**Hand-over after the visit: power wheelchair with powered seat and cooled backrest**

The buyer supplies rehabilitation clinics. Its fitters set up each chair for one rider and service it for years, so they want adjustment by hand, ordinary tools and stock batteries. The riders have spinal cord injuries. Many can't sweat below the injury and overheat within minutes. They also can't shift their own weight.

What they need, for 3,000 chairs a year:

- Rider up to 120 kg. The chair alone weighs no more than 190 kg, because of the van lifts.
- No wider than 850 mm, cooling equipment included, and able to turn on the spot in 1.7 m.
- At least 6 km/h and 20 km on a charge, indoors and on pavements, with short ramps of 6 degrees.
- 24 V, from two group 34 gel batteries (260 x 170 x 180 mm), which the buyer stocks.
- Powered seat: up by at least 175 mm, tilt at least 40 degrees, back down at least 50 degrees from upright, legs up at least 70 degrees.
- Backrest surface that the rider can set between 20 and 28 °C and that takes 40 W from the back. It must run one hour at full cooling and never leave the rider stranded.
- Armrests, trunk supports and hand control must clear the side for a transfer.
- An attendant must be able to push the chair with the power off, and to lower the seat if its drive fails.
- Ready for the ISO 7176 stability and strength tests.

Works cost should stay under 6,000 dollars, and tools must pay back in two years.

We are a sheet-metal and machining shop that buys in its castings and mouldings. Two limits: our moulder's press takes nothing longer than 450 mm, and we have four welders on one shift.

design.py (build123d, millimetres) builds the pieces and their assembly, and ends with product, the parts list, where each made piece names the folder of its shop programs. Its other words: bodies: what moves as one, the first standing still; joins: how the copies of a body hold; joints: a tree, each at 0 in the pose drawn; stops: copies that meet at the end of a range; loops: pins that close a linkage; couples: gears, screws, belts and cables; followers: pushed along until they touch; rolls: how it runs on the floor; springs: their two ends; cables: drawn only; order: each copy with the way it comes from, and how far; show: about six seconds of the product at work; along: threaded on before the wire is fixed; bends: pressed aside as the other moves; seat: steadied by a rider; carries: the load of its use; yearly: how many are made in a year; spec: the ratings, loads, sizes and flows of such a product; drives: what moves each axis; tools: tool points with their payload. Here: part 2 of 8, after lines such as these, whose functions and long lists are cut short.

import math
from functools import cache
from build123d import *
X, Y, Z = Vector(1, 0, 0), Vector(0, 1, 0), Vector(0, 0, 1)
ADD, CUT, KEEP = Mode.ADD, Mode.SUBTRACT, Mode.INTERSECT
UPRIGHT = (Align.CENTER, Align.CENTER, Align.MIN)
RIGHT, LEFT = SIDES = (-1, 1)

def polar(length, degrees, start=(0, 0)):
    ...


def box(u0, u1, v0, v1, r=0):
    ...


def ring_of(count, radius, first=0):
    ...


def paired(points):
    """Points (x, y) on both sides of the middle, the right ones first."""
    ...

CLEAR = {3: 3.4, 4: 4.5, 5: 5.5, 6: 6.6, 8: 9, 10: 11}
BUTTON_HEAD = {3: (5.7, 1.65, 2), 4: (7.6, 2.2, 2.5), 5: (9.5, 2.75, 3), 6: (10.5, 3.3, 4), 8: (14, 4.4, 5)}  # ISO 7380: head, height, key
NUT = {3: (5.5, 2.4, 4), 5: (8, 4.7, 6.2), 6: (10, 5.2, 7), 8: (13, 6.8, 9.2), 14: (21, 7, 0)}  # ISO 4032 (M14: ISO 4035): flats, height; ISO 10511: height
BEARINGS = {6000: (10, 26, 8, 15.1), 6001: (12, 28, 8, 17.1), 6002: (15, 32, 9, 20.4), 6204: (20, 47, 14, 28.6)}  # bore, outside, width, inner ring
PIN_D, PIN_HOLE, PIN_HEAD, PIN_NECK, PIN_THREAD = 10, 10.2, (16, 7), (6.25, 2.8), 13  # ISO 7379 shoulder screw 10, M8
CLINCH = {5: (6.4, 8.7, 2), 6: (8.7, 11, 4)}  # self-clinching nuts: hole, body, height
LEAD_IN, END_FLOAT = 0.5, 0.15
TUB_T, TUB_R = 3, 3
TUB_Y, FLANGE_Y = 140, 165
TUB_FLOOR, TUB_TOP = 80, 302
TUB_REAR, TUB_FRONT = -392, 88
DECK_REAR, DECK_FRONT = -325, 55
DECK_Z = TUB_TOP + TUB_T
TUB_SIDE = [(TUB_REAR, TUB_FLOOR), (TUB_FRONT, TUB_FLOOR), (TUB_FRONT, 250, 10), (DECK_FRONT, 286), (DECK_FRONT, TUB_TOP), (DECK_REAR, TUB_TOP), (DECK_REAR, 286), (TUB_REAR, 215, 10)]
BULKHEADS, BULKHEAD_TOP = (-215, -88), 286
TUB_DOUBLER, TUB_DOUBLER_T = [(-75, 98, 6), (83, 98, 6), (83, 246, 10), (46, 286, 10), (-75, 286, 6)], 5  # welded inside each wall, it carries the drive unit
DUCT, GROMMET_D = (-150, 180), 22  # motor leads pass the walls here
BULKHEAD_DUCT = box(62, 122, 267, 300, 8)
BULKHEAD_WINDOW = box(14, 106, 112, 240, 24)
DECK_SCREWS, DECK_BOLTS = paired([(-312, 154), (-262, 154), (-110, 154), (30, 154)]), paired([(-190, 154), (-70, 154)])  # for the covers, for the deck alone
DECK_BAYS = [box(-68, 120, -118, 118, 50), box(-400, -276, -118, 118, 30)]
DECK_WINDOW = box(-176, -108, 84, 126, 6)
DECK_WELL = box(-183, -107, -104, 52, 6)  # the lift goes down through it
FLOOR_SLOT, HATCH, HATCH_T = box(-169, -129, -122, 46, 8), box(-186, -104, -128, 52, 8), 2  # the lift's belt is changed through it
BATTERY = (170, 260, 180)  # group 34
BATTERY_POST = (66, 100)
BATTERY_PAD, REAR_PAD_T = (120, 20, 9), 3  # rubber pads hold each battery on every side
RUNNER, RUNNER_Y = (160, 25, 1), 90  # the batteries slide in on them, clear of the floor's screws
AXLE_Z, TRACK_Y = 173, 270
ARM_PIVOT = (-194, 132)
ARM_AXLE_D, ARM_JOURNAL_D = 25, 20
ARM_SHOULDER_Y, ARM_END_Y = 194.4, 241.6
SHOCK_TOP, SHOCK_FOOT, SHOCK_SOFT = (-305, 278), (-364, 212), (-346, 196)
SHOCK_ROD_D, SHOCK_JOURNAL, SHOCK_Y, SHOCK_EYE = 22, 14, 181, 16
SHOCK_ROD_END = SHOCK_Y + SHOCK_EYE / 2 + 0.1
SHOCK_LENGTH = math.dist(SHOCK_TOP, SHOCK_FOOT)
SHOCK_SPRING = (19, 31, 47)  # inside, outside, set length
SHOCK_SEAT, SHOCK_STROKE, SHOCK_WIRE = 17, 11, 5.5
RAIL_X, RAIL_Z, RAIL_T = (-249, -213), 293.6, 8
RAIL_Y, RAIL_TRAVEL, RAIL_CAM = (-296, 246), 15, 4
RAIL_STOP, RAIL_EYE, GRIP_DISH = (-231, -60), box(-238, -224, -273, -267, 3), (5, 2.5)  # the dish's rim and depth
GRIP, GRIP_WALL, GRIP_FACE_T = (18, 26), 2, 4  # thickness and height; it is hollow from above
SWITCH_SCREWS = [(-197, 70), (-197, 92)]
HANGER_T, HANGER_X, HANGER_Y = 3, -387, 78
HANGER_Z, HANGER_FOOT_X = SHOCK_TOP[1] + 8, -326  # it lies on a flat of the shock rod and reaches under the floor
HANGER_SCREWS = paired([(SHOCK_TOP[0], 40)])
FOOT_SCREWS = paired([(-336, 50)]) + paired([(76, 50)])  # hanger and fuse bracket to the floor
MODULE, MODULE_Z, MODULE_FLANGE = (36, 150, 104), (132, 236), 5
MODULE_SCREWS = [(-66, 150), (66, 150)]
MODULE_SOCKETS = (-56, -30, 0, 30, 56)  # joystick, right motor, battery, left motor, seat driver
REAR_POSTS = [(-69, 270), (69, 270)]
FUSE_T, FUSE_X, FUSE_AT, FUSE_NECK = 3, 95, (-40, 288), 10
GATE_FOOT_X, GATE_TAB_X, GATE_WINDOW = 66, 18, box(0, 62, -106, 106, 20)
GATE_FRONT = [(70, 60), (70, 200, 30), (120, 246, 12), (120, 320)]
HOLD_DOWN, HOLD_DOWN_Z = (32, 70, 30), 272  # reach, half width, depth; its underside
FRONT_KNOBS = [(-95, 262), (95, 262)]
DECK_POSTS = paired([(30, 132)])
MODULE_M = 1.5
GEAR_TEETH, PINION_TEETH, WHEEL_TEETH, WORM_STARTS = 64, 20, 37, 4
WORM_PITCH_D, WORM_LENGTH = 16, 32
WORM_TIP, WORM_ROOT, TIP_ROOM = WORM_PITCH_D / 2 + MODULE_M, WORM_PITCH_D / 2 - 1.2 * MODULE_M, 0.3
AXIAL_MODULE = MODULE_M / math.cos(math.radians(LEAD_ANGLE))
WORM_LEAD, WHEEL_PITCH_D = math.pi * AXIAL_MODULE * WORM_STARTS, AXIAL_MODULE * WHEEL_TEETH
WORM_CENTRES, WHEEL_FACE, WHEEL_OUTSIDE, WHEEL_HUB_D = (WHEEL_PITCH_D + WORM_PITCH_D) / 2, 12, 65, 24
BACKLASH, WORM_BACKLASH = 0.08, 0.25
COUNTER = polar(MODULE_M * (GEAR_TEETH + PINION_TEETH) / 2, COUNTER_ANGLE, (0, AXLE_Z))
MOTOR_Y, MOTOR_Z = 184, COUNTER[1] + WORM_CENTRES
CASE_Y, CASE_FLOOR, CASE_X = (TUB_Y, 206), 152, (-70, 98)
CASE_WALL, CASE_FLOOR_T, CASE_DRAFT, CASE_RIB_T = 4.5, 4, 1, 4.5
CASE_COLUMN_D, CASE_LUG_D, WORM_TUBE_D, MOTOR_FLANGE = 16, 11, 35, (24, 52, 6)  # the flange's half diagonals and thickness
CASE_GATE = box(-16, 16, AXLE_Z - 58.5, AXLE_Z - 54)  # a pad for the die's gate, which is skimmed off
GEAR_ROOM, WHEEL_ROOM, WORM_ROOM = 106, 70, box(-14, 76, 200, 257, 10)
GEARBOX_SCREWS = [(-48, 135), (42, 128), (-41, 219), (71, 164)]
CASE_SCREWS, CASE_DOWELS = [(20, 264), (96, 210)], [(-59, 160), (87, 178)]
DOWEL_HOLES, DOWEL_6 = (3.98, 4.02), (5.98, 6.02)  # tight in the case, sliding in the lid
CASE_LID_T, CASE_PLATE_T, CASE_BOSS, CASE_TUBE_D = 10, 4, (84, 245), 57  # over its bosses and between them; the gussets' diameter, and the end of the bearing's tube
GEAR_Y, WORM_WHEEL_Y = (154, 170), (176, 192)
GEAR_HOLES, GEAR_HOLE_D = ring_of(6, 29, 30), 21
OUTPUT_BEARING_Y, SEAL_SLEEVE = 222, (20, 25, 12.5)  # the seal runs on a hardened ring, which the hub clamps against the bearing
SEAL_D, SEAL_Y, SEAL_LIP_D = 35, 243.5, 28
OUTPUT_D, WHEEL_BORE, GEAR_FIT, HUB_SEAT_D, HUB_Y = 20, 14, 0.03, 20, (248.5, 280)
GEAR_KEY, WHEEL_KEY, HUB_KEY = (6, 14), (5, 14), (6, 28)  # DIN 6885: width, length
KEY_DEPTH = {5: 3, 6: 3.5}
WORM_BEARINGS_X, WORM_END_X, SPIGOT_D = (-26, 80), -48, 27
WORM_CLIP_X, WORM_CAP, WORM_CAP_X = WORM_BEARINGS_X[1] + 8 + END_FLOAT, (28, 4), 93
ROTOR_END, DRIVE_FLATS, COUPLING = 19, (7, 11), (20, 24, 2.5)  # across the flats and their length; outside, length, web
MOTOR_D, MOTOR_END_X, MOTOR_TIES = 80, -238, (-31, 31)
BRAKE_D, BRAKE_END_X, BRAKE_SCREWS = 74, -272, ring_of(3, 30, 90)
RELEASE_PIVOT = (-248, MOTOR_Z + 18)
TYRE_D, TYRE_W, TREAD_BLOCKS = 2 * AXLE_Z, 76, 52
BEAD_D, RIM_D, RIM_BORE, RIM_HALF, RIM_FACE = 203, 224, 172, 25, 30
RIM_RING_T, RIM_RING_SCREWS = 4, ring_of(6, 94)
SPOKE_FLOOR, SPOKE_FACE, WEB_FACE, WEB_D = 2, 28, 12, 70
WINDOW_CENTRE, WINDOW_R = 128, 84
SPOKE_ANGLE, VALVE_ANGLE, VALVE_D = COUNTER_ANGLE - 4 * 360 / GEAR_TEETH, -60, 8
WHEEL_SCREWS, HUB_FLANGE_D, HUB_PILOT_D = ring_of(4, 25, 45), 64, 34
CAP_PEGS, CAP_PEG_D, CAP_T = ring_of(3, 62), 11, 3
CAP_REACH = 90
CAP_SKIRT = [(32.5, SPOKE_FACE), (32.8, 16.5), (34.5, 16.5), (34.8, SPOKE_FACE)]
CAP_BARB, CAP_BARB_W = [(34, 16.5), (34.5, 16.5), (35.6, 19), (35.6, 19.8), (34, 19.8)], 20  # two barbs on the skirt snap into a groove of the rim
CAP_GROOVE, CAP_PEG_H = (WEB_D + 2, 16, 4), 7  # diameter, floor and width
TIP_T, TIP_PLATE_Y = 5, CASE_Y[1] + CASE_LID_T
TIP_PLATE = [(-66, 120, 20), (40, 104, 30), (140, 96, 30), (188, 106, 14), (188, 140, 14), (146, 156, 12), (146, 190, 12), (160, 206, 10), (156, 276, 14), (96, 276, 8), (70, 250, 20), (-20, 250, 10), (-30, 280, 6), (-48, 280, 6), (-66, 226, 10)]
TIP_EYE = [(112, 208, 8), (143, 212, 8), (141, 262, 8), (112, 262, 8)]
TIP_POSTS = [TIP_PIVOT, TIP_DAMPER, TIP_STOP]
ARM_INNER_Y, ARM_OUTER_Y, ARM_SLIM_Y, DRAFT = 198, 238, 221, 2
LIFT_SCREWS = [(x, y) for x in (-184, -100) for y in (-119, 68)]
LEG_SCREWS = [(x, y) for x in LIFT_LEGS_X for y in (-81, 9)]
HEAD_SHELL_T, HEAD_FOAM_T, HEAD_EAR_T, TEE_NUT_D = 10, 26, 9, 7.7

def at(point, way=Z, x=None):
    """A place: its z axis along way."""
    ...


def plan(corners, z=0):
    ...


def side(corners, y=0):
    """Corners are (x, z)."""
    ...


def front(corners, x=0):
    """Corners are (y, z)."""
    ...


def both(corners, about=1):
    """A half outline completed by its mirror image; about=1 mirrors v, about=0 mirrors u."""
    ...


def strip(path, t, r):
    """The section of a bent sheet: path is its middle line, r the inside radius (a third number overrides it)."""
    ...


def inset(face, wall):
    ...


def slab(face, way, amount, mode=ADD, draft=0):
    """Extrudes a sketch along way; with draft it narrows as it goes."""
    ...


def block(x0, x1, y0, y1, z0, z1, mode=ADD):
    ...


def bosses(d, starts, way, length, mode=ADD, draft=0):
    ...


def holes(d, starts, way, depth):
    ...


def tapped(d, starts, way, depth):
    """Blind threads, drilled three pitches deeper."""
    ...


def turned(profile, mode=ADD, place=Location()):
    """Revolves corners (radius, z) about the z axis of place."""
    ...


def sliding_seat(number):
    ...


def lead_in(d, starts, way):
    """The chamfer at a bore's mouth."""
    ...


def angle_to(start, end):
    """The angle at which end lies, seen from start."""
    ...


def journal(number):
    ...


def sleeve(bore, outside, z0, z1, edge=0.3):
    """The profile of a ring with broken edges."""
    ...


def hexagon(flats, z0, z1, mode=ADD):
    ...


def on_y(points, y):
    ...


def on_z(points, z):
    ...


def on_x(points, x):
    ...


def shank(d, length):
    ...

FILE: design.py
@cache
def button_screw(d, length):
    head, high, key = BUTTON_HEAD[d]
    with BuildPart() as screw:
        turned([(0, high), (0.22 * head, high), (0.4 * head, 0.62 * high), (head / 2, 0.15 * high), (head / 2, 0), *shank(d, length)])
        hexagon(key, 0.35 * high, high, CUT)
    return screw.part


@cache
def countersunk_screw(d, length):
    with BuildPart() as screw:
        turned([(0, 0), (1.12 * d, 0), (d / 2, -0.62 * d), *shank(d, length)[1:]])
        hexagon(BUTTON_HEAD[d][2], -0.44 * d, 0, CUT)
    return screw.part


@cache
def tapping_screw(d, length):
    with BuildPart() as screw:
        turned([(0, 0.83 * d), (0.64 * d, 0.83 * d), (0.94 * d, 0.45 * d), (0.94 * d, 0), (d / 2, 0), (d / 2, 0.8 * d - length), (0.1 * d, -length), (0, -length)])
        for u, v in ((0.5 * d, 0.1 * d), (0.1 * d, 0.5 * d)):
            block(-u, u, -v, v, 0.4 * d, d, CUT)
    return screw.part


@cache
def set_screw(d, length):
    with BuildPart() as screw:
        turned([(0, 0), *shank(d, length)])
        hexagon(d / 2, -0.39 * d, 0, CUT)
    return screw.part


@cache
def shoulder_screw(length):
    """The shoulder's end lies on z = 0, the thread points to -z."""
    (head, high), r = PIN_HEAD, PIN_D / 2
    top = length + high
    with BuildPart() as screw:
        turned([(0, top), (head / 2 - 0.64, top), (head / 2, top - 0.64), (head / 2, length), (0.94 * r, length), (0.94 * r, length - 2), (r, length - 2), (r, 0.3), (r - 0.3, 0), (PIN_NECK[0] / 2, 0),
                (PIN_NECK[0] / 2, -PIN_NECK[1]), (4, -PIN_NECK[1]), (4, 0.75 - PIN_THREAD), (3.25, -PIN_THREAD), (0, -PIN_THREAD)])
        hexagon(5, top - 4.2, top, CUT)
    return screw.part


@cache
def shaft_seal():
    """25 x 35 x 7, type A: the air side lies on z = 0."""
    r, room, w = SEAL_SLEEVE[1] / 2, (SEAL_D - SEAL_SLEEVE[1]) / 2, 7
    case = [(0.93, 0), (1, 0.1), (1, 0.9), (0.93, 1), (0.76, 1), (0.72, 0.95), (0.72, 0.28)]
    lip = [(0.3, 0.28), (0.25, 0.42), (0.3, 0.56), (0.3, 0.76), (0.36, 0.8), (0.36, 0.88), (0.3, 0.95), (0.23, 0.95), (0, 0.72), (0.205, 0.28), (0.22, 0)]
    with BuildPart() as seal:
        turned([(r + a * room, b * w) for a, b in case] + [(r + a * w, b * w) for a, b in lip])
        with Locations((0, 0, 0.66 * w)):
            Torus(r + 0.34 * w, 0.07 * w)  # garter spring
    return seal.part


@cache
def nut(d, locking=False):
    flats, high, collar = NUT[d]
    with BuildPart() as part:
        hexagon(flats, 0, high)
        turned([(d / 2, 0), (flats / 2, 0), (0.58 * flats, 0.06 * flats), (0.58 * flats, high - 0.06 * flats), (flats / 2, high), (d / 2, high)], KEEP)
        if locking:
            turned([(d / 2, high), (0.47 * flats, high), (0.4 * flats, collar), (d / 2, collar)])
    return part.part


@cache
def ring(bore, outside, high):
    """A washer, spacer, seal or coil spring, standing on z = 0."""
    with BuildPart() as part:
        turned(box(bore / 2, outside / 2, 0, high))
    return part.part


@cache
def bearing_ring(number, inner):
    bore, outside, wide, shoulder = BEARINGS[number]
    with BuildPart() as part:
        turned(sleeve(bore, shoulder, 0, wide) if inner else sleeve(shoulder + 0.6, outside, 0, wide))
    return part.part


@cache
def flanged_bush(bore, outside, length, flange, thick):
    """The flange stands on z = 0, the sleeve points to -z."""
    with BuildPart() as part:
        turned([(bore / 2 + 0.03, thick), (flange / 2, thick), (flange / 2, 0), (outside / 2, 0), (outside / 2, thick - length), (bore / 2 + 0.03, thick - length)])
    return part.part


@cache
def bore_circlip(bore, groove):
    """DIN 472, 1.2 thick."""
    with BuildPart() as clip:
        turned(box(bore / 2 - 2.2, groove / 2, 0, 1.2))
        block(0, groove, -3, 3, 0, 1.2, CUT)
    return clip.part


@cache
def parallel_key(wide, length):
    """DIN 6885 A: along z, its floor on x = 0."""
    with BuildPart() as key:
        slab(front(box(-wide / 2, wide / 2, -length / 2, length / 2, wide / 2)), X, wide)
    return key.part


@cache
def dowel(d, length):
    with BuildPart() as pin:
        turned([(0, 0), (0.4 * d, 0), (d / 2, 0.1 * d), (d / 2, length - 0.1 * d), (0.4 * d, length), (0, length)])
    return pin.part


@cache
def clinch_nut(d):
    hole, body, high = CLINCH[d]
    with BuildPart() as part:
        turned([(d / 2, -0.9), (hole / 2, -0.9), (hole / 2, 0), (body / 2, 0), (body / 2, high), (d / 2, high)])
    return part.part


@cache
def panel_nut(d, flats, high):
    with BuildPart() as part:
        hexagon(flats, 0, high)
        holes(d, [(0, 0, 0)], Z, high)
    return part.part


@cache
def tee_nut():
    with BuildPart() as part:
        turned([(3, -7.7), (TEE_NUT_D / 2, -7.7), (TEE_NUT_D / 2, 0), (9.5, 0), (9.5, 1.3), (3, 1.3)])
    return part.part


@cache
def standoff(length):
    """Hexagon standoff M5: a stud 8 long below z = 0, a thread 12 deep at the top."""
    with BuildPart() as part:
        hexagon(8, 0, length)
        turned([(0, 0), *shank(5, 8)])
        holes(5, [(0, 0, length)], -Z, 12)
    return part.part


@cache
def knob(length):
    """A fluted knob with an M5 stud."""
    with BuildPart() as part:
        turned([(0, 13), (12, 13, 3), (12, 4), (7, 3), (7, 0), *shank(5, length)])
        holes(5, on_z(ring_of(6, 13), 2), Z, 12)
    return part.part


@cache
def clamping_lever(d, length, reach):
    """A clamping lever with a threaded stud; the handle points to +x."""
    with BuildPart() as lever:
        turned([(0, 3 * d), (1.05 * d, 3 * d, d / 3), (1.2 * d, d), (d, d), (d, 0), *shank(d, length)])
        slab(side([(0, 1.5 * d), (reach / 3, 2.6 * d, d), (reach, 2.9 * d, d / 3), (reach, 3.8 * d, d / 3), (reach / 3, 3.8 * d, d), (0, 2.7 * d)], -0.7 * d), Y, 1.4 * d)
    return lever.part


# ---------------------------------------------------------------- chassis
@cache
def make_chassis_tub():
    wall, top = TUB_Y - TUB_T / 2, TUB_TOP - TUB_T / 2
    section = strip(both([(FLANGE_Y, top), (wall, top), (wall, TUB_FLOOR + TUB_T / 2)], 0), TUB_T, TUB_R)
    with BuildPart() as tub:
        slab(front(section, TUB_REAR), X, TUB_FRONT - TUB_REAR)
        slab(side(TUB_SIDE, -FLANGE_Y), Y, 2 * FLANGE_Y, KEEP)
        block(RAIL_X[0] - 0.4, RAIL_X[1] + 0.4, -FLANGE_Y, FLANGE_Y, RAIL_Z - 0.3, TUB_TOP, CUT)
        for d, points in ((ARM_AXLE_D + 0.3, [ARM_PIVOT]), (SHOCK_ROD_D + 0.3, [SHOCK_TOP]), (GROMMET_D, [DUCT]), (6, GEARBOX_SCREWS)):
            holes(d, on_y(points, -TUB_Y), Y, 2 * TUB_Y)
        for d, points in ((5, DECK_SCREWS), (6, DECK_BOLTS)):
            holes(CLINCH[d][0], on_z(points, TUB_TOP), -Z, TUB_T)
        slab(plan(FLOOR_SLOT, TUB_FLOOR), Z, TUB_T, CUT)
        holes(CLEAR[5], on_z(LEG_SCREWS, TUB_FLOOR), Z, TUB_T)
        holes(5, on_z(FOOT_SCREWS, TUB_FLOOR), Z, TUB_T)
        slab(plan(box(TUB_REAR - 5, HANGER_X + HANGER_T + 0.5, -HANGER_Y - 1, HANGER_Y + 1, 2), TUB_FLOOR), Z, TUB_T, CUT)
    return tub.part


@cache
def make_tub_doubler():
    """The gearbox's threads run through the tub's wall and on through it."""
    with BuildPart() as doubler:
        slab(side(TUB_DOUBLER), Y, TUB_DOUBLER_T)
        holes(6, on_y(GEARBOX_SCREWS, 0), Y, TUB_DOUBLER_T)
    return doubler.part


@cache
def make_belt_hatch():
    with BuildPart() as hatch:
        slab(plan(HATCH, TUB_FLOOR), -Z, HATCH_T)
        holes(CLEAR[5], on_z(LEG_SCREWS, TUB_FLOOR), -Z, HATCH_T)
    return hatch.part


@cache
def make_bulkhead():
    inner, floor = TUB_Y - TUB_T, TUB_FLOOR + TUB_T
    with BuildPart() as plate:
        slab(front(both([(inner, BULKHEAD_TOP), (inner, floor + 6), (inner - 6, floor)], 0)), X, TUB_T)
        for s in SIDES:
            for opening in (BULKHEAD_DUCT, BULKHEAD_WINDOW):
                slab(front([(s * y, z, r) for y, z, r in opening]), X, TUB_T, CUT)
    return plate.part


@cache
def make_edge_trim():
    """It lines a bulkhead's cable way; about the way's middle."""
    (y0, z0, r), (y1, _, _), (_, z1, _), _ = BULKHEAD_DUCT
    half = (y1 - y0) / 2
    with BuildPart() as trim:
        for grow, x, deep, mode in ((2.5, -1.5, TUB_T + 3, ADD), (2.5, 0, TUB_T, CUT), (0, 0, TUB_T, ADD), (-1.5, -1.5, TUB_T + 3, CUT)):
            slab(front(box(-half - grow, half + grow, z0 - grow, z1 + grow, r + grow), x), X, deep, mode)
        block(-2, TUB_T + 2, -y1, y1, BULKHEAD_TOP, z1 + 3, CUT)
    return trim.part


@cache
def make_deck():
    with BuildPart() as deck:
        slab(plan(box(DECK_REAR, DECK_FRONT, -FLANGE_Y, FLANGE_Y, 4), TUB_TOP), Z, TUB_T)
        for opening in (*DECK_BAYS, DECK_WINDOW, DECK_WELL):
            slab(plan(opening, TUB_TOP), Z, TUB_T, CUT)
        for d, points in ((CLEAR[5], DECK_SCREWS), (CLEAR[6], DECK_BOLTS), (CLEAR[3], SWITCH_SCREWS), (CLINCH[6][0], LIFT_SCREWS), (CLINCH[5][0], [RAIL_STOP, *DECK_POSTS])):
            holes(d, on_z(points, TUB_TOP), Z, TUB_T)
    return deck.part


@cache
def make_arm_axle():
    r, j = ARM_AXLE_D / 2, ARM_JOURNAL_D / 2 - 0.01
    with BuildPart() as axle:
        turned(both([(0, ARM_END_Y), (j - 0.8, ARM_END_Y), (j, ARM_END_Y - 0.8), (j, ARM_SHOULDER_Y), (r, ARM_SHOULDER_Y)]))
        for s in SIDES:
            tapped(8, [(0, 0, s * ARM_END_Y)], -s * Z, 20)
    return axle.part


def stepped_end(d, journal_d, start, end, blend):
    """The profile of a bar's end: a radius leads from its shoulder into a journal, which runs from start to end."""
    r, j = d / 2, journal_d / 2 - 0.02
    return [(r, start - blend), (j, start - blend, blend), (j, end - 0.6), (j - 0.6, end), (0, end)]


@cache
def make_shock_rod():
    """Along z; x is up."""
    with BuildPart() as rod:
        turned(both(stepped_end(SHOCK_ROD_D, SHOCK_JOURNAL, SHOCK_Y - SHOCK_EYE / 2, SHOCK_ROD_END, 1.5)[::-1]))
        block(HANGER_Z - SHOCK_TOP[1], SHOCK_ROD_D, -SHOCK_ROD_D, SHOCK_ROD_D, -HANGER_Y - 1, HANGER_Y + 1, CUT)
        for s in SIDES:
            tapped(6, [(0, 0, s * SHOCK_ROD_END)], -s * Z, 13)
        holes(5, [(SHOCK_ROD_D, 0, y) for _, y in HANGER_SCREWS], -X, 2 * SHOCK_ROD_D)
    return rod.part


@cache
def make_release_rail():
    rear, fore = RAIL_X
    corners = [(rear, RAIL_Y[0], 3)]
    for s in SIDES:  # a notch with a ramp for each brake's release arm
        y = s * MOTOR_Y
        corners += [(rear, y - 8), (rear + RAIL_CAM, y - 4), (rear + RAIL_CAM, y + 3), (rear, y + 14)]
    notch = SWITCH_SCREWS[0][1]  # and one for the switch's lever
    corners += [(rear, RAIL_Y[1], 3), (fore, RAIL_Y[1], 3), (fore, notch + 11), (fore - 2.5, notch + 4), (fore - 2.5, notch - 8), (fore, notch - 12), (fore, RAIL_Y[0], 3)]
    with BuildPart() as rail:
        slab(plan(corners, RAIL_Z), Z, RAIL_T)
        x, y = RAIL_STOP
        slab(plan(box(x - 3, x + 3, y - 2.6, y + RAIL_TRAVEL + 2.6, 3), RAIL_Z), Z, RAIL_T, CUT)
        slab(plan(RAIL_EYE, RAIL_Z), Z, RAIL_T, CUT)
        holes(CLEAR[4], on_z(rail_grip_screws(), RAIL_Z), Z, RAIL_T)
    return rail.part


def rail_grip_screws():
    return [(sum(RAIL_X) / 2 + u, RAIL_Y[0] + 10) for u in (-9, 9)]


def grip_body(wall, face_t):
    (rear, fore), (thick, high) = RAIL_X, GRIP
    outer, inner, low, lean = RAIL_Y[0] + face_t, RAIL_Y[0] + thick - wall, RAIL_Z - high + wall, high * math.tan(math.radians(1))
    with BuildPart() as body:
        slab(side([(rear + wall, RAIL_Z), (rear + wall + lean, low, 9 - wall), (fore - wall - lean, low, 9 - wall), (fore - wall, RAIL_Z)], RAIL_Y[0]), Y, thick)
        slab(front([(outer, RAIL_Z), (outer + lean, low), (inner - lean, low), (inner, RAIL_Z)], rear), X, fore - rear, KEEP)
    return body.part


def grip_dish():
    (rear, fore), (rim, deep) = RAIL_X, GRIP_DISH
    with BuildPart() as dish:
        slab(side(box(rear + rim, fore - rim, RAIL_Z - GRIP[1] + rim, RAIL_Z - rim, 6), RAIL_Y[0]), Y, deep, draft=45)
    return dish.part


@cache
def make_rail_grip():
    screws, floor = rail_grip_screws(), RAIL_Z - GRIP[1] + GRIP_WALL
    with BuildPart() as grip:
        add(grip_body(0, 0))
        add([grip_body(GRIP_WALL, GRIP_FACE_T), grip_dish()], mode=CUT)
        bosses(7.8, on_z(screws, floor - 0.5), Z, RAIL_Z - floor + 0.5, draft=0.6)
        bosses(3.7, on_z(screws, RAIL_Z), -Z, RAIL_Z - floor - 1, CUT, 0.6)
    return grip.part


@cache
def make_module_hanger():
    """It closes the rear battery's bay, between the shock rod and the floor."""
    x, top, foot = HANGER_X - HANGER_T / 2, HANGER_Z + HANGER_T / 2, TUB_FLOOR - HANGER_T / 2
    with BuildPart() as hanger:
        slab(side(strip([(HANGER_FOOT_X, foot), (x, foot), (x, top), (SHOCK_TOP[0] + 12, top)], HANGER_T, HANGER_T), -HANGER_Y), Y, 2 * HANGER_Y)
        holes(CLEAR[5], on_z(HANGER_SCREWS, HANGER_Z), Z, HANGER_T)
        holes(CLEAR[5], on_z(FOOT_SCREWS[:2], TUB_FLOOR), -Z, HANGER_T)
        holes(CLINCH[5][0], on_x(MODULE_SCREWS + REAR_POSTS, HANGER_X), -X, HANGER_T)
    return hanger.part


@cache
def make_fuse_bracket():
    """A gate between the deck and the floor: it closes the front battery's bay and carries the main fuse and the front cover"""
    x, top, foot, neck = FUSE_X - FUSE_T / 2, DECK_Z + FUSE_T / 2, TUB_FLOOR - FUSE_T / 2, GATE_FRONT[-1][0]
    with BuildPart() as bracket:
        slab(side(strip([(GATE_FOOT_X, foot), (x, foot), (x, top), (GATE_TAB_X, top)], FUSE_T, FUSE_T), -neck), Y, 2 * neck)
        slab(front(both(GATE_FRONT, 0)), X, FUSE_X, KEEP)
        slab(plan(both([(GATE_TAB_X, TUB_Y, 6), (56, TUB_Y, 12), (80, neck)]), DECK_Z), Z, FUSE_T)
        slab(plan(GATE_WINDOW, DECK_Z), Z, FUSE_T, CUT)  # clear of the battery's leads
        holes(CLEAR[5], on_z(DECK_POSTS, DECK_Z), Z, FUSE_T)
        holes(CLEAR[5], on_z(FOOT_SCREWS[2:], TUB_FLOOR), -Z, FUSE_T)
        holes(CLINCH[5][0], on_x(FRONT_KNOBS, FUSE_X), -X, FUSE_T)
        holes(FUSE_NECK + 0.4, on_x([FUSE_AT], FUSE_X), -X, FUSE_T)
    return bracket.part


@cache
def make_hold_down():
    """An angle on the fuse bracket that reaches over the battery's lid, under the main fuse"""
    (reach, half, deep), face = HOLD_DOWN, FUSE_X - FUSE_T
    x, z = face - FUSE_T / 2, HOLD_DOWN_Z + FUSE_T / 2
    with BuildPart() as angle:
        slab(side(strip([(x, HOLD_DOWN_Z - deep), (x, z), (face - reach, z)], FUSE_T, FUSE_T), -half), Y, 2 * half)
    return angle.part


@cache
def battery_pad(thick):
    with BuildPart() as pad:
        Box(*BATTERY_PAD[:2], thick, align=UPRIGHT)
    return pad.part


def make_battery_runner():
    with BuildPart() as runner:
        Box(*RUNNER, align=UPRIGHT)
    return runner.part


@cache
def make_battery():
    long, wide, high = BATTERY
    with BuildPart() as battery:
        slab(plan(box(-long / 2 + 2, long / 2 - 2, -wide / 2 + 2, wide / 2 - 2, 8)), Z, high - 24)
        slab(plan(box(-long / 2, long / 2, -wide / 2, wide / 2, 10), high - 24), Z, 24)
        block(-12, 12, -105, 105, high, high + 2)  # lifting strap
        bosses(16, on_z(paired([BATTERY_POST]), high), Z, 6)
    return battery.part


@cache
def make_power_module():
    deep, wide, _ = MODULE
    x = HANGER_X - HANGER_T
    with BuildPart() as module:
        slab(front(box(-wide / 2, wide / 2, *MODULE_Z, 8), x), -X, deep, draft=3)
        for y in (*range(-48, -10, 7), *range(13, 50, 7)):  # cooling grooves
            block(x - deep, x - deep + 2, y - 1.5, y + 1.5, 180, 215, CUT)
        for y in MODULE_SOCKETS:
            block(x - 28, x - 8, y - 10, y + 10, MODULE_Z[1] - 3, MODULE_Z[1] + 10)
        holes(CLEAR[5], on_x(MODULE_SCREWS, x), -X, deep)
        holes(10, on_x(MODULE_SCREWS, x - MODULE_FLANGE), -X, deep)
    return module.part


@cache
def make_main_fuse():
    y, z = FUSE_AT
    with BuildPart() as fuse:
        slab(front(box(y - 26, y + 26, z - 10, z + 10, 3), FUSE_X - FUSE_T), -X, 18)
        bosses(6, [(FUSE_X - FUSE_T - 18, y + u, z) for u in (-16, 16)], -X, 6)
        bosses(FUSE_NECK, [(FUSE_X - FUSE_T, y, z)], X, 8)
        bosses(6, [(FUSE_X, y, z)], X, 10)  # reset button
    return fuse.part


@cache
def make_release_switch():
    (x, y0), (_, y1) = SWITCH_SCREWS
    with BuildPart() as switch:
        block(x - 11, x + 5, y0 - 3.5, y1 + 3.5, TUB_TOP - 10, TUB_TOP)
        holes(3.1, on_z(SWITCH_SCREWS, TUB_TOP), -Z, 10)
    return switch.part


@cache
def make_switch_lever():
    (x, y0), (_, y1) = SWITCH_SCREWS
    with BuildPart() as lever:
        slab(plan(strip([(x - 11, y1), (x - 13, y1), (RAIL_X[1] + 0.8, y0 + 3), (RAIL_X[1] - 2.8, y0), (RAIL_X[1], y0 - 4)], 0.3, 0.5), RAIL_Z + 2), Z, 4)
    return lever.part


@cache
def make_shock_body():
    """Along z from its lower eye, with the spring's adjusting ring."""
    top = SHOCK_SEAT + SHOCK_SPRING[2] - 3 - SHOCK_STROKE
    with BuildPart() as body:
        turned([(0, 6), (7, 6), (7, SHOCK_SEAT - 4), (15.5, SHOCK_SEAT - 4), (15.5, SHOCK_SEAT), (9, SHOCK_SEAT), (9, top), (4.05, top), (4.05, 22), (0, 22)])
        bosses(19, [(0, -SHOCK_EYE / 2 + 0.2, 0)], Y, SHOCK_EYE - 0.4)
        holes(PIN_D + 0.05, [(0, -SHOCK_EYE / 2, 0)], Y, SHOCK_EYE)
    return body.part


@cache
def make_shock_spring():
    inside, outside, length = SHOCK_SPRING
    coil = Wire(Edge.make_helix(length / 5, length, (inside + outside) / 4))
    with BuildPart() as spring:
        with BuildSketch(Plane(origin=coil @ 0, z_dir=coil % 0)) as wire:
            Circle(SHOCK_WIRE / 2)
        sweep(wire.sketch, coil, is_frenet=True)
        block(-outside, outside, -outside, outside, 0, length, KEEP)
    return spring.part


@cache
def make_shock_plunger():
    seat = SHOCK_SEAT + SHOCK_SPRING[2]
    with BuildPart() as rod:
        turned([(0, 34), (4, 34), (4, seat - 3), (9, seat - 3), (9, seat), (15.5, seat), (15.5, seat + 3), (7, seat + 5), (7, SHOCK_LENGTH - 6), (0, SHOCK_LENGTH - 6)])
        bosses(SHOCK_JOURNAL + 9, [(0, -SHOCK_EYE / 2 + 0.2, SHOCK_LENGTH)], Y, SHOCK_EYE - 0.4)
        holes(SHOCK_JOURNAL + 0.03, [(0, -SHOCK_EYE / 2, SHOCK_LENGTH)], Y, SHOCK_EYE)
    return rod.part


# ---------------------------------------------------------------- drive units
def toothed(teeth, module, backlash, pressure=20):
    """An involute gear's face, with a tooth on +x."""
    pitch = module * teeth / 2
    base, tip, root = pitch * math.cos(math.radians(pressure)), pitch + MODULE_M, pitch - 1.25 * MODULE_M

    def involute(r):
        roll = math.acos(min(base / r, 1))
        return math.tan(roll) - roll

    radii = [root + (tip - root) * k / 4 for k in range(5)]
    flank = [(r, math.degrees(math.pi / (2 * teeth) - backlash / (2 * pitch) + involute(pitch) - involute(r))) for r in radii]
    edges = []
    for k in range(teeth):
        turn = k * 360 / teeth
        rising, falling = [polar(r, turn - a) for r, a in flank], [polar(r, turn + a) for r, a in reversed(flank)]
        edges += [Edge.make_spline([Vector(p) for p in rising]), Edge.make_three_point_arc(rising[-1], polar(tip, turn), falling[0]), Edge.make_spline([Vector(p) for p in falling]),
                  Edge.make_three_point_arc(falling[-1], polar(root, turn + 180 / teeth), polar(root, turn + 360 / teeth - flank[0][1]))]
    return Face(Wire(edges))


def key_seat(d, key, z):
    slab(front(box(-key[0] / 2, key[0] / 2, z - key[1] / 2, z + key[1] / 2, key[0] / 2), d / 2 - KEY_DEPTH[key[0]]), X, key[0], CUT)


def keyway_top(d, key):
    return d / 2 - KEY_DEPTH[key[0]] + key[0] + 0.3


def keyway(d, key, z0, z1):
    block(0, keyway_top(d, key), -key[0] / 2, key[0] / 2, z0, z1, CUT)


def gear_rooms(grow, y, way, length, mode=ADD, draft=CASE_DRAFT):
    """The outline round both gears and the worm."""
    for d, centre in ((GEAR_ROOM, (0, AXLE_Z)), (WHEEL_ROOM, COUNTER)):
        bosses(d + 2 * grow, on_y([centre], y), way, length, mode, draft)
    slab(inset(side(WORM_ROOM, y), -grow), way, length, mode, draft)


def case_ribs(y, way, high):
    """From the output shaft to each screw and to the countershaft."""
    for end in (*GEARBOX_SCREWS, COUNTER):
        slab(side(strip([polar(15, angle_to((0, AXLE_Z), end), (0, AXLE_Z)), end], CASE_RIB_T, 0), y), way, high, draft=CASE_DRAFT)


@cache
def worm_cores():
    """The hollows that two slides leave along the worm."""
    rear, fore = CASE_X
    with BuildPart() as behind:
        bosses(25, [(rear, MOTOR_Y, MOTOR_Z)], X, WORM_ROOM[0][0] + 2 - rear, draft=0.6)
        bosses(3.6, [(rear, MOTOR_Y, MOTOR_Z + u) for u in MOTOR_TIES], X, 14, draft=1)
    with BuildPart() as ahead:
        bosses(25, [(fore, MOTOR_Y, MOTOR_Z)], -X, fore - WORM_ROOM[1][0] + 2, draft=0.6)
    return behind.part, ahead.part

@cache
def gearbox_casting(stock=0):
    """The left case as it leaves the die, which parts along the worm."""
    inner, outer, under, (rear, fore), (across, along, thick) = CASE_Y[0] - stock, CASE_Y[1] + stock, CASE_FLOOR - CASE_FLOOR_T, CASE_X, MOTOR_FLANGE
    seats, slope = ((6001, (0, AXLE_Z)), (6000, COUNTER)), math.tan(math.radians(CASE_DRAFT))
    with BuildPart() as case:
        slab(front([(MOTOR_Y, MOTOR_Z - along, 8), (MOTOR_Y + across, MOTOR_Z, 20), (MOTOR_Y, MOTOR_Z + along, 8), (MOTOR_Y - across, MOTOR_Z, 20)], rear), X, thick)
        slab(plan([(rear, MOTOR_Y - across), (rear + thick - 1, MOTOR_Y - across), (rear + thick, MOTOR_Y), (rear + thick - 1, MOTOR_Y + across), (rear, MOTOR_Y + across)]), Z, 400, KEEP)
        for u in MOTOR_TIES:
            turned([(0, 0), (CASE_LUG_D / 2, 0), (CASE_LUG_D / 2, 17, 2), (0, 18.5)], place=at((rear, MOTOR_Y, MOTOR_Z + u), X, Y))
        turned(box(0, WORM_TUBE_D / 2, 0, fore - rear), place=at((rear, MOTOR_Y, MOTOR_Z), X, Z))
        for way, wall, column in ((Y, outer - MOTOR_Y, outer - MOTOR_Y), (-Y, MOTOR_Y - under, MOTOR_Y - inner)):
            gear_rooms(CASE_WALL, MOTOR_Y, way, wall)
            bosses(CASE_COLUMN_D, on_y(GEARBOX_SCREWS, MOTOR_Y), way, column, draft=CASE_DRAFT)
        bosses(CASE_LUG_D, on_y(CASE_SCREWS + CASE_DOWELS, MOTOR_Y), Y, outer - MOTOR_Y, draft=CASE_DRAFT)
        slab(side(CASE_GATE, MOTOR_Y - 2.5), Y, 5)
        case_ribs(MOTOR_Y, -Y, MOTOR_Y - under + 6)
        for number, centre in seats:
            bosses(BEARINGS[number][1] + 8, on_y([centre], under), -Y, under - CASE_Y[0] - 0.5, draft=2)
        gear_rooms(stock * slope, outer, -Y, outer - CASE_FLOOR, CUT)
        for number, centre in seats:
            bosses(BEARINGS[number][1] - 1, on_y([centre], CASE_FLOOR), -Y, 7.5, CUT, 2)
        for way, length in ((Y, outer - MOTOR_Y), (-Y, MOTOR_Y - inner)):
            bosses(CLEAR[6], on_y(GEARBOX_SCREWS, MOTOR_Y), way, length, CUT, -0.6)
        bosses(3.6, on_y(CASE_SCREWS + CASE_DOWELS, outer), -Y, outer - MOTOR_Y, CUT, 0.6)
        add(worm_cores(), mode=CUT)
    return case.part


@cache
def make_gearbox_left():
    """The bearings are pressed on their shafts, and their outer rings slide into these seats."""
    outer, (rear, fore) = CASE_Y[1], ([(x, MOTOR_Y, MOTOR_Z)] for x in CASE_X)
    with BuildPart() as case:
        add(gearbox_casting())
        for number, centre in ((6001, (0, AXLE_Z)), (6000, COUNTER)):
            holes(sliding_seat(number), on_y([centre], CASE_FLOOR), -Y, 8)
            holes(BEARINGS[number][1] - 6, on_y([centre], CASE_FLOOR), -Y, 9)
            lead_in(sliding_seat(number), on_y([centre], CASE_FLOOR), -Y)
        holes(sliding_seat(6000), rear, X, CASE_X[1] - CASE_X[0])
        holes(SPIGOT_D, rear, X, WORM_BEARINGS_X[0] - CASE_X[0])
        lead_in(SPIGOT_D, rear, X)
        holes(27.2, [(WORM_CLIP_X, MOTOR_Y, MOTOR_Z)], X, 1.3)  # groove for DIN 472 26
        holes(WORM_CAP[0], fore, -X, CASE_X[1] - WORM_CAP_X)
        lead_in(WORM_CAP[0], fore, -X)
        lead_in(sliding_seat(6000), [(WORM_CAP_X, MOTOR_Y, MOTOR_Z)], -X)
        holes(5, on_y(CASE_SCREWS, outer), -Y, outer - MOTOR_Y)
        holes(DOWEL_HOLES[0], on_y(CASE_DOWELS, outer), -Y, outer - MOTOR_Y)
        tapped(5, [(CASE_X[0], MOTOR_Y, MOTOR_Z + u) for u in MOTOR_TIES], X, 12)
    return case.part


@cache
def gearbox_lid_casting(stock=0):
    """The left lid as it leaves the die: a plate with a gusseted tube for the wheel's bearing."""
    y, (gussets, end), r = CASE_Y[1], CASE_BOSS, CASE_TUBE_D / 2
    joint, plate, shoulder, seal = y - stock, y + CASE_PLATE_T, OUTPUT_BEARING_Y + BEARINGS[6204][2], SEAL_D / 2
    axle = at((0, 0, AXLE_Z), Y, Z)
    with BuildPart() as lid:
        case_ribs(joint, Y, end - joint)
        turned([(0, joint), (90, joint), (90, y + CASE_LID_T - 0.5), (gussets / 2 - 1, y + CASE_LID_T - 0.5), (r - 2, shoulder + 3), (0, shoulder + 3)], KEEP, axle)
        gear_rooms(CASE_WALL - 0.4, joint, Y, plate - joint, draft=2)
        bosses(CASE_COLUMN_D - 0.8, on_y(GEARBOX_SCREWS, joint), Y, CASE_LID_T + stock, draft=2)
        bosses(CASE_LUG_D - 0.8, on_y(CASE_SCREWS, joint), Y, plate - joint, draft=2)
        bosses(CASE_LUG_D - 0.8, on_y(CASE_DOWELS, joint), Y, CASE_LID_T + stock - 0.5, draft=2)
        bosses(BEARINGS[6000][1] + 8, on_y([COUNTER], plate), Y, y + CASE_LID_T - plate, draft=2)
        turned([(0, plate), (r, plate), (r - 0.8, shoulder + 4, 3), (seal + 4.2, shoulder + 4), (seal + 4, end, 1.5), (0, end)], place=axle)
        turned([(0, joint), (23, joint), (22.5, shoulder - 0.5), (seal - 0.5, shoulder - 0.5), (seal - 0.7, SEAL_Y - 0.5), (SEAL_LIP_D / 2, SEAL_Y - 0.5), (SEAL_LIP_D / 2, end), (0, end)], CUT, axle)
        bosses(BEARINGS[6000][1] - 1, on_y([COUNTER], joint), Y, 7.5 + stock, CUT, 2)
        for d, points in ((CLEAR[6] + 0.4, GEARBOX_SCREWS), (CLEAR[5] + 0.4, CASE_SCREWS), (3.6, CASE_DOWELS)):
            bosses(d, on_y(points, joint), Y, CASE_LID_T + stock, CUT, 1)
    return lid.part


@cache
def make_gearbox_lid_left():
    """Its seats are deeper than the bearings stand, so that no shaft is nipped."""
    y = CASE_Y[1]
    output, counter, shoulder = [(0, y, AXLE_Z)], on_y([COUNTER], y), OUTPUT_BEARING_Y + BEARINGS[6204][2] + END_FLOAT
    with BuildPart() as lid:
        add(gearbox_lid_casting())
        holes(sliding_seat(6204), output, Y, shoulder - y)
        holes(SEAL_D, output, Y, SEAL_Y - y)  # seat of the shaft seal 25 x 35 x 7
        holes(sliding_seat(6000), counter, Y, 8 + END_FLOAT)
        holes(BEARINGS[6000][1] - 6, counter, Y, 8.5)
        for d, mouth in ((sliding_seat(6204), output), (SEAL_D, [(0, shoulder, AXLE_Z)]), (sliding_seat(6000), counter)):
            lead_in(d, mouth, Y)
        holes(DOWEL_HOLES[1], on_y(CASE_DOWELS, y), Y, CASE_LID_T)
    return lid.part


@cache
def make_output_shaft():
    """z is the distance from the chair's middle, as on the other pieces of the gear train."""
    inner, gear, outer, hub = journal(6001) / 2, (OUTPUT_D + GEAR_FIT) / 2, journal(6204) / 2, HUB_SEAT_D / 2 - 0.01
    start, end = CASE_FLOOR - 8, HUB_Y[1] - 0.5
    with BuildPart() as shaft:
        turned([(0, start), (inner - 0.5, start), (inner, start + 0.5), (inner, CASE_FLOOR), (8.3, CASE_FLOOR), (8.3, GEAR_Y[0] - 1), (gear, GEAR_Y[0] + 0.7), (gear, GEAR_Y[1]), (12.5, GEAR_Y[1]),
                (12.5, OUTPUT_BEARING_Y), (outer, OUTPUT_BEARING_Y), (outer, HUB_Y[0] - SEAL_SLEEVE[2]), (hub, HUB_Y[0] - SEAL_SLEEVE[2]), (hub, end - 0.5), (hub - 0.5, end), (0, end)])
        key_seat(OUTPUT_D, GEAR_KEY, sum(GEAR_Y) / 2)
        key_seat(HUB_SEAT_D, HUB_KEY, sum(HUB_Y) / 2)
        tapped(8, [(0, 0, end)], -Z, 19)
    return shaft.part


@cache
def make_output_gear():
    with BuildPart() as gear:
        slab(Plane.XY.offset(GEAR_Y[0]) * toothed(GEAR_TEETH, MODULE_M, BACKLASH), Z, GEAR_Y[1] - GEAR_Y[0])
        holes(OUTPUT_D, [(0, 0, GEAR_Y[0])], Z, GEAR_Y[1] - GEAR_Y[0])
        keyway(OUTPUT_D, GEAR_KEY, *GEAR_Y)
        holes(GEAR_HOLE_D, on_z(GEAR_HOLES, GEAR_Y[0]), Z, GEAR_Y[1] - GEAR_Y[0])
    return gear.part


@cache
def make_pinion_shaft():
    start, end, r, wheel = CASE_FLOOR - 8, CASE_Y[1] + 7.5, journal(6000) / 2, (WHEEL_BORE + GEAR_FIT) / 2
    with BuildPart() as shaft:
        turned([(0, start), (r - 0.5, start), (r, start + 0.5), (r, CASE_FLOOR), (7, CASE_FLOOR), (7, GEAR_Y[0] - 1), (10, GEAR_Y[0] - 1), (10, WORM_WHEEL_Y[0]), (wheel, WORM_WHEEL_Y[0]), (wheel, WORM_WHEEL_Y[1] + 1),
                (6.8, WORM_WHEEL_Y[1] + 2), (6.8, CASE_Y[1]), (r, CASE_Y[1]), (r, end - 0.5), (r - 0.5, end), (0, end)])
        slab(Plane.XY.offset(GEAR_Y[0] - 1) * toothed(PINION_TEETH, MODULE_M, BACKLASH), Z, GEAR_Y[1] - GEAR_Y[0] + 2)
        key_seat(WHEEL_BORE, WHEEL_KEY, MOTOR_Y)
    return shaft.part


def worm_groove(r):
    """The groove's width along the axis at a radius."""
    return math.pi * AXIAL_MODULE / 2 + WORM_BACKLASH + 2 * (r - WORM_PITCH_D / 2) * math.tan(math.radians(20))


def throat(r, off):
    """The wheel's radius where it lies r from the worm's axis, off its middle plane."""
    return WORM_CENTRES - math.sqrt(r * r - off * off)


def space_edge(radius, off, hand):
    """How far to one side, in degrees, the worm's thread sweeps a tooth space at a radius, off the wheel's middle plane."""
    reach = math.acos(min(1, throat(WORM_TIP + TIP_ROOM, off) / radius))
    angles = []
    for turn in (reach * k / 40 for k in range(-40, 41)):
        depth = WORM_CENTRES - radius * math.cos(turn)
        flank = WORM_LEAD * math.atan2(off, depth) / math.tau + hand * (math.pi * AXIAL_MODULE - worm_groove(math.hypot(depth, off)) + 2 * BACKLASH) / 2
        angles.append(hand * (turn - 2 * (radius * math.sin(turn) - flank) / WHEEL_PITCH_D))
    return hand * math.degrees(max(angles))


def wheel_section(off):
    root, tip = throat(WORM_TIP + TIP_ROOM, off), min(WHEEL_OUTSIDE / 2, throat(WORM_ROOT + TIP_ROOM, off))
    radii, half = [root + (tip - root) * (k / 4) ** 1.5 for k in range(5)], 180 / WHEEL_TEETH
    rising, falling = [(r, space_edge(r, off, 1) - half) for r in radii], [(r, space_edge(r, off, -1) + half) for r in reversed(radii)]
    edges = []
    for turn in (2 * half * k for k in range(WHEEL_TEETH)):
        up_flank, down_flank, following = [Vector(polar(r, turn + a)) for r, a in rising], [Vector(polar(r, turn + a)) for r, a in falling], polar(root, turn + 2 * half + rising[0][1])
        edges += [Edge.make_spline(up_flank), Edge.make_line(up_flank[-1], down_flank[0]), Edge.make_spline(down_flank), Edge.make_line(down_flank[-1], following)]
    return Pos(0, 0, MOTOR_Y + off) * Face(Wire(edges))


@cache
def make_worm_wheel():
    """Its throated, right-hand teeth wrap the worm and touch it along lines; a tooth lies on +x in the middle plane."""
    with BuildPart() as wheel:
        loft([wheel_section(WHEEL_FACE * k / 6) for k in range(-3, 4)])
        bosses(WHEEL_HUB_D, [(0, 0, WORM_WHEEL_Y[0])], Z, WORM_WHEEL_Y[1] - WORM_WHEEL_Y[0])
        holes(WHEEL_BORE, [(0, 0, WORM_WHEEL_Y[0])], Z, WORM_WHEEL_Y[1] - WORM_WHEEL_Y[0])
        keyway(WHEEL_BORE, WHEEL_KEY, *WORM_WHEEL_Y)
    return wheel.part


def drive_flats(z0, z1):
    """Two flats on a shaft of 10, for the coupling."""
    for s in SIDES:
        block(s * DRIVE_FLATS[0] / 2, s * 6, -6, 6, z0, z1, CUT)


@cache
def make_coupling():
    """It slides on both shafts' flats and needs no screw; its web stands between their ends."""
    outside, length, web = COUPLING
    with BuildPart() as coupling:
        Cylinder(outside / 2, length)
        for s in SIDES:
            with BuildSketch(Plane.XY.offset(s * web / 2)) as socket:
                Circle(5.03)
                Rectangle(DRIVE_FLATS[0] + 0.04, outside, mode=KEEP)
            slab(socket.sketch.face(), s * Z, length, CUT)
    return coupling.part


@cache
def make_worm():
    """Four starts, right hand; z = 0 lies over the worm wheel, with a groove on +x."""
    tip, root = WORM_TIP, WORM_ROOT
    flank = [(r, 180 * worm_groove(r) / WORM_LEAD) for r in (root + (tip - root) * k / 4 for k in range(5))]
    edges = []
    for turn in range(0, 360, 360 // WORM_STARTS):
        falling, rising = [polar(r, turn - a) for r, a in reversed(flank)], [polar(r, turn + a) for r, a in flank]
        edges += [Edge.make_spline([Vector(p) for p in falling]), Edge.make_three_point_arc(falling[-1], polar(root, turn), rising[0]), Edge.make_spline([Vector(p) for p in rising]),
                  Edge.make_three_point_arc(rising[-1], polar(tip, turn + 45), polar(tip, turn + 90 - flank[-1][1]))]
    twist = 360 * WORM_LENGTH / WORM_LEAD
    end, rear, fore = WORM_END_X - COUNTER[0], WORM_BEARINGS_X[0] + 8 - COUNTER[0], WORM_BEARINGS_X[1] - COUNTER[0]
    with BuildPart() as worm:
        add(Solid.extrude_linear_with_rotation(Location((0, 0, -WORM_LENGTH / 2), (0, 0, -twist / 2)) * Face(Wire(edges)), (0, 0, -WORM_LENGTH / 2), Z * WORM_LENGTH, twist))
        r = journal(6000) / 2
        turned([(0, end), (r - 0.5, end), (r, end + 0.5), (r, rear), (6, rear), (6, fore), (r, fore), (r, fore + 7.5), (r - 0.5, fore + 8), (0, fore + 8)])
        drive_flats(end, end + DRIVE_FLATS[1])
    return worm.part


@cache
def make_motor_stator():
    """Along z from its flange face toward the brake; x is up. The spigot holds the worm's rear bearing."""
    r, pilot, long, spigot = MOTOR_D / 2, SPIGOT_D / 2 - 0.02, CASE_X[0] - MOTOR_END_X, CASE_X[0] - WORM_BEARINGS_X[0]
    with BuildPart() as motor:
        turned([(11, spigot), (pilot - 1, spigot), (pilot, spigot + 1), (pilot, 0), (r, 0), (r, 16), (r - 0.6, 16), (r - 0.6, long - 38), (r, long - 38), (r, long), (5.05, long), (5.05, long - 14), (26, long - 14), (26, 12), (5.05, 12), (5.05, 4), (11, 4)])
        holes(2.4, on_z(ring_of(36, r, 5), long - 36), Z, 32)  # ribs of the brush end
        for way in ring_of(4, 1, 45):  # brush caps
            bosses(18, [Vector(way) * (r - 4) + Z * (long - 19)], Vector(way), 6.5)
        holes(CLEAR[5], [(u, 0, 0) for u in MOTOR_TIES], Z, long)
        holes(9.5, [(u, 0, long - 8) for u in MOTOR_TIES], Z, 8)
        holes(4, on_z(BRAKE_SCREWS, long), -Z, 9)
    return motor.part


@cache
def make_motor_rotor():
    long = CASE_X[0] - MOTOR_END_X
    with BuildPart() as rotor:
        turned([(0, -ROTOR_END), (4.5, -ROTOR_END), (5, 0.5 - ROTOR_END), (5, 12.2), (25, 14), (25, long - 40), (13, long - 38), (13, long - 14.2), (5, long - 14.2), (5, long + 12), (0, long + 12)])
        drive_flats(-ROTOR_END, DRIVE_FLATS[1] - ROTOR_END)
    return rotor.part


@cache
def make_brake():
    """Along z from the motor's end; x is up."""
    long, pivot = MOTOR_END_X - BRAKE_END_X, MOTOR_END_X - RELEASE_PIVOT[0]
    with BuildPart() as brake:
        turned([(5.1, 0), (BRAKE_D / 2, 0), (BRAKE_D / 2, long - 3), (BRAKE_D / 2 - 3, long), (0, long), (0, 13), (5.1, 13)])
        block(12, BRAKE_D, -3.1, 3.1, pivot - 5, pivot + 8, CUT)  # slot and pivot seat of the release arm
        holes(4.1, [(RELEASE_PIVOT[1] - MOTOR_Z, -8, pivot)], Y, 16)
        holes(CLEAR[4], on_z(BRAKE_SCREWS, 0), Z, long)
        holes(8, on_z(BRAKE_SCREWS, long - 6), Z, 6)
    return brake.part


@cache
def make_release_arm():
    with BuildPart() as arm:
        bosses(6, [(0, 0, -3)], Z, RAIL_Z + RAIL_T + 2 - RELEASE_PIVOT[1])
        bosses(4, [(0, -7.9, 0)], Y, 15.8)
    return arm.part


# ---------------------------------------------------------------- wheels
@cache
def make_hub():
    start, end = HUB_Y[0] - TRACK_Y, HUB_Y[1] - TRACK_Y
    r, pilot = HUB_FLANGE_D / 2, HUB_PILOT_D / 2 - 0.03
    with BuildPart() as hub:
        turned([(HUB_SEAT_D / 2 + 0.3, start), (17.5, start), (18, start + 0.5), (18, SPOKE_FLOOR - 10), (r - 0.5, SPOKE_FLOOR - 10), (r, SPOKE_FLOOR - 9.5), (r, SPOKE_FLOOR - 0.5), (r - 0.5, SPOKE_FLOOR), (pilot, SPOKE_FLOOR),
                (pilot, end - 0.8), (pilot - 0.8, end), (HUB_SEAT_D / 2, end), (HUB_SEAT_D / 2, start + 0.3)])
        keyway(HUB_SEAT_D, HUB_KEY, start, end)
        holes(6, on_z(WHEEL_SCREWS, SPOKE_FLOOR), -Z, 10)
    return hub.part


def spider(window_r, reach, z):
    """The three-spoked star that is left between three round windows."""
    with BuildSketch(Plane.XY.offset(z)) as star:
        Circle(reach)
        with Locations(ring_of(3, WINDOW_CENTRE, 60)):
            Circle(window_r, mode=CUT)
    return star.sketch.face()


@cache
def rim_casting(stock=0):
    """The rim as it leaves the die; it parts under its flange, and stock lies on the face that is milled."""
    slope = math.tan(math.radians(DRAFT))
    back, floor, bore = -RIM_HALF - stock, SPOKE_FLOOR - 2, RIM_BORE / 2
    with BuildPart() as rim:
        turned(box(0, bore + 6, floor, SPOKE_FACE))
        for centre in ring_of(3, WINDOW_CENTRE, 60):
            turned([(0, SPOKE_FACE), (WINDOW_R + 2, SPOKE_FACE), (WINDOW_R - 1, RIM_HALF), (WINDOW_R - 1 + (RIM_HALF - floor) * slope, floor), (0, floor)], CUT, Pos(*centre))
        turned([(bore + (RIM_HALF - back) * slope * 0.75, back), (BEAD_D / 2 - (RIM_HALF - back) * slope / 2, back), (BEAD_D / 2, RIM_HALF, 2), (RIM_D / 2, RIM_HALF), (RIM_D / 2 - 0.3, RIM_FACE, 2.5), (bore + 8, RIM_FACE, 3),
                (bore, RIM_HALF)])
    return rim.part


@cache
def make_rim():
    with BuildPart() as rim:
        add(rim_casting())
        holes(HUB_PILOT_D, [(0, 0, SPOKE_FLOOR)], Z, RIM_FACE)
        holes(WEB_D, [(0, 0, WEB_FACE)], Z, RIM_FACE)
        holes(CAP_GROOVE[0], [(0, 0, CAP_GROOVE[1])], Z, CAP_GROOVE[2])
        holes(HUB_FLANGE_D + 6, [(0, 0, SPOKE_FLOOR)], -Z, RIM_HALF)
        holes(CLEAR[6], on_z(WHEEL_SCREWS, SPOKE_FLOOR), Z, RIM_FACE)
        holes(CAP_PEG_D, on_z(CAP_PEGS, RIM_FACE), -Z, RIM_FACE + RIM_HALF)
        tapped(6, on_z(RIM_RING_SCREWS, -RIM_HALF), Z, 18)
        way = Vector(*polar(1, VALVE_ANGLE))
        holes(VALVE_D, [way * (RIM_BORE / 2 - 5) + Z * WEB_FACE], way, 25)
    return rim.part


@cache
def make_rim_ring():
    with BuildPart() as part:
        bosses(RIM_D, [(0, 0, 0)], Z, RIM_RING_T)
        holes(RIM_BORE - 6, [(0, 0, 0)], Z, RIM_RING_T)
        holes(CLEAR[6], on_z(RIM_RING_SCREWS, 0), Z, RIM_RING_T)
    return part.part


@cache
def make_hub_cap():
    with BuildPart() as cap:
        turned(CAP_BARB)
        block(-CAP_BARB_W / 2, CAP_BARB_W / 2, -CAP_REACH, CAP_REACH, 0, SPOKE_FACE, KEEP)
        slab(spider(WINDOW_R + 7, CAP_REACH, SPOKE_FACE), Z, CAP_T)
        chamfer(cap.faces().sort_by(Axis.Z)[-1].edges(), 1.5)
        turned(CAP_SKIRT)
        bosses(CAP_PEG_D - 0.3, on_z(CAP_PEGS, SPOKE_FACE), -Z, CAP_PEG_H, draft=2)  # three pegs clock it on the spokes
        bosses(CAP_PEG_D - 4, on_z(CAP_PEGS, SPOKE_FACE - CAP_PEG_H), Z, CAP_PEG_H, CUT, 2)
    return cap.part


@cache
def make_drive_tyre():
    r, w = TYRE_D / 2, TYRE_W / 2
    with BuildPart() as tyre:
        turned(both([(BEAD_D / 2, RIM_HALF, 2), (RIM_D / 2 + 0.5, RIM_HALF), (RIM_D / 2 + 0.5, RIM_FACE), (128, w, 25), (r - 5, w, 19), (r, 9)]))
        for z in (-7, 7):
            turned(box(r - 3, r + 1, z - 1.2, z + 1.2), CUT)
        for s in SIDES:  # shoulder lugs, staggered from side to side
            groove = extrude(side([(r + 2, s * 9), (r - 3.5, s * 9), (r - 7, s * 26), (r - 15, s * (w - 4)), (r - 24, s * (w + 1)), (r + 2, s * (w + 1))], -2.6), 5.2, dir=Y, mode=Mode.PRIVATE)
            with PolarLocations(0, TREAD_BLOCKS, s * 90 / TREAD_BLOCKS):
                add(groove, mode=CUT)
    return tyre.part


@cache
def make_valve():
    with BuildPart() as valve:
        turned([(0, 0), (VALVE_D / 2, 0), (VALVE_D / 2, 14), (3, 18), (3, 26), (4.2, 26), (4.2, 36, 1), (0, 36)])
    return valve.part


@cache
def make_amber_reflector():
    with BuildPart() as reflector:
        slab(plan([(-17, -13, 8), (25, 0, 5), (-17, 13, 8)]), Z, 4, draft=15)
    return reflector.part


@cache
def make_anti_tip_plate():
    with BuildPart() as plate:
        slab(side(TIP_PLATE), Y, TIP_T)
        slab(side(TIP_EYE), Y, TIP_T, CUT)
        for d, points in ((CASE_BOSS[0] + 1, [(0, AXLE_Z)]), (CLEAR[6], GEARBOX_SCREWS), (8.2, TIP_POSTS)):
            holes(d, on_y(points, 0), Y, TIP_T)
    return plate.part
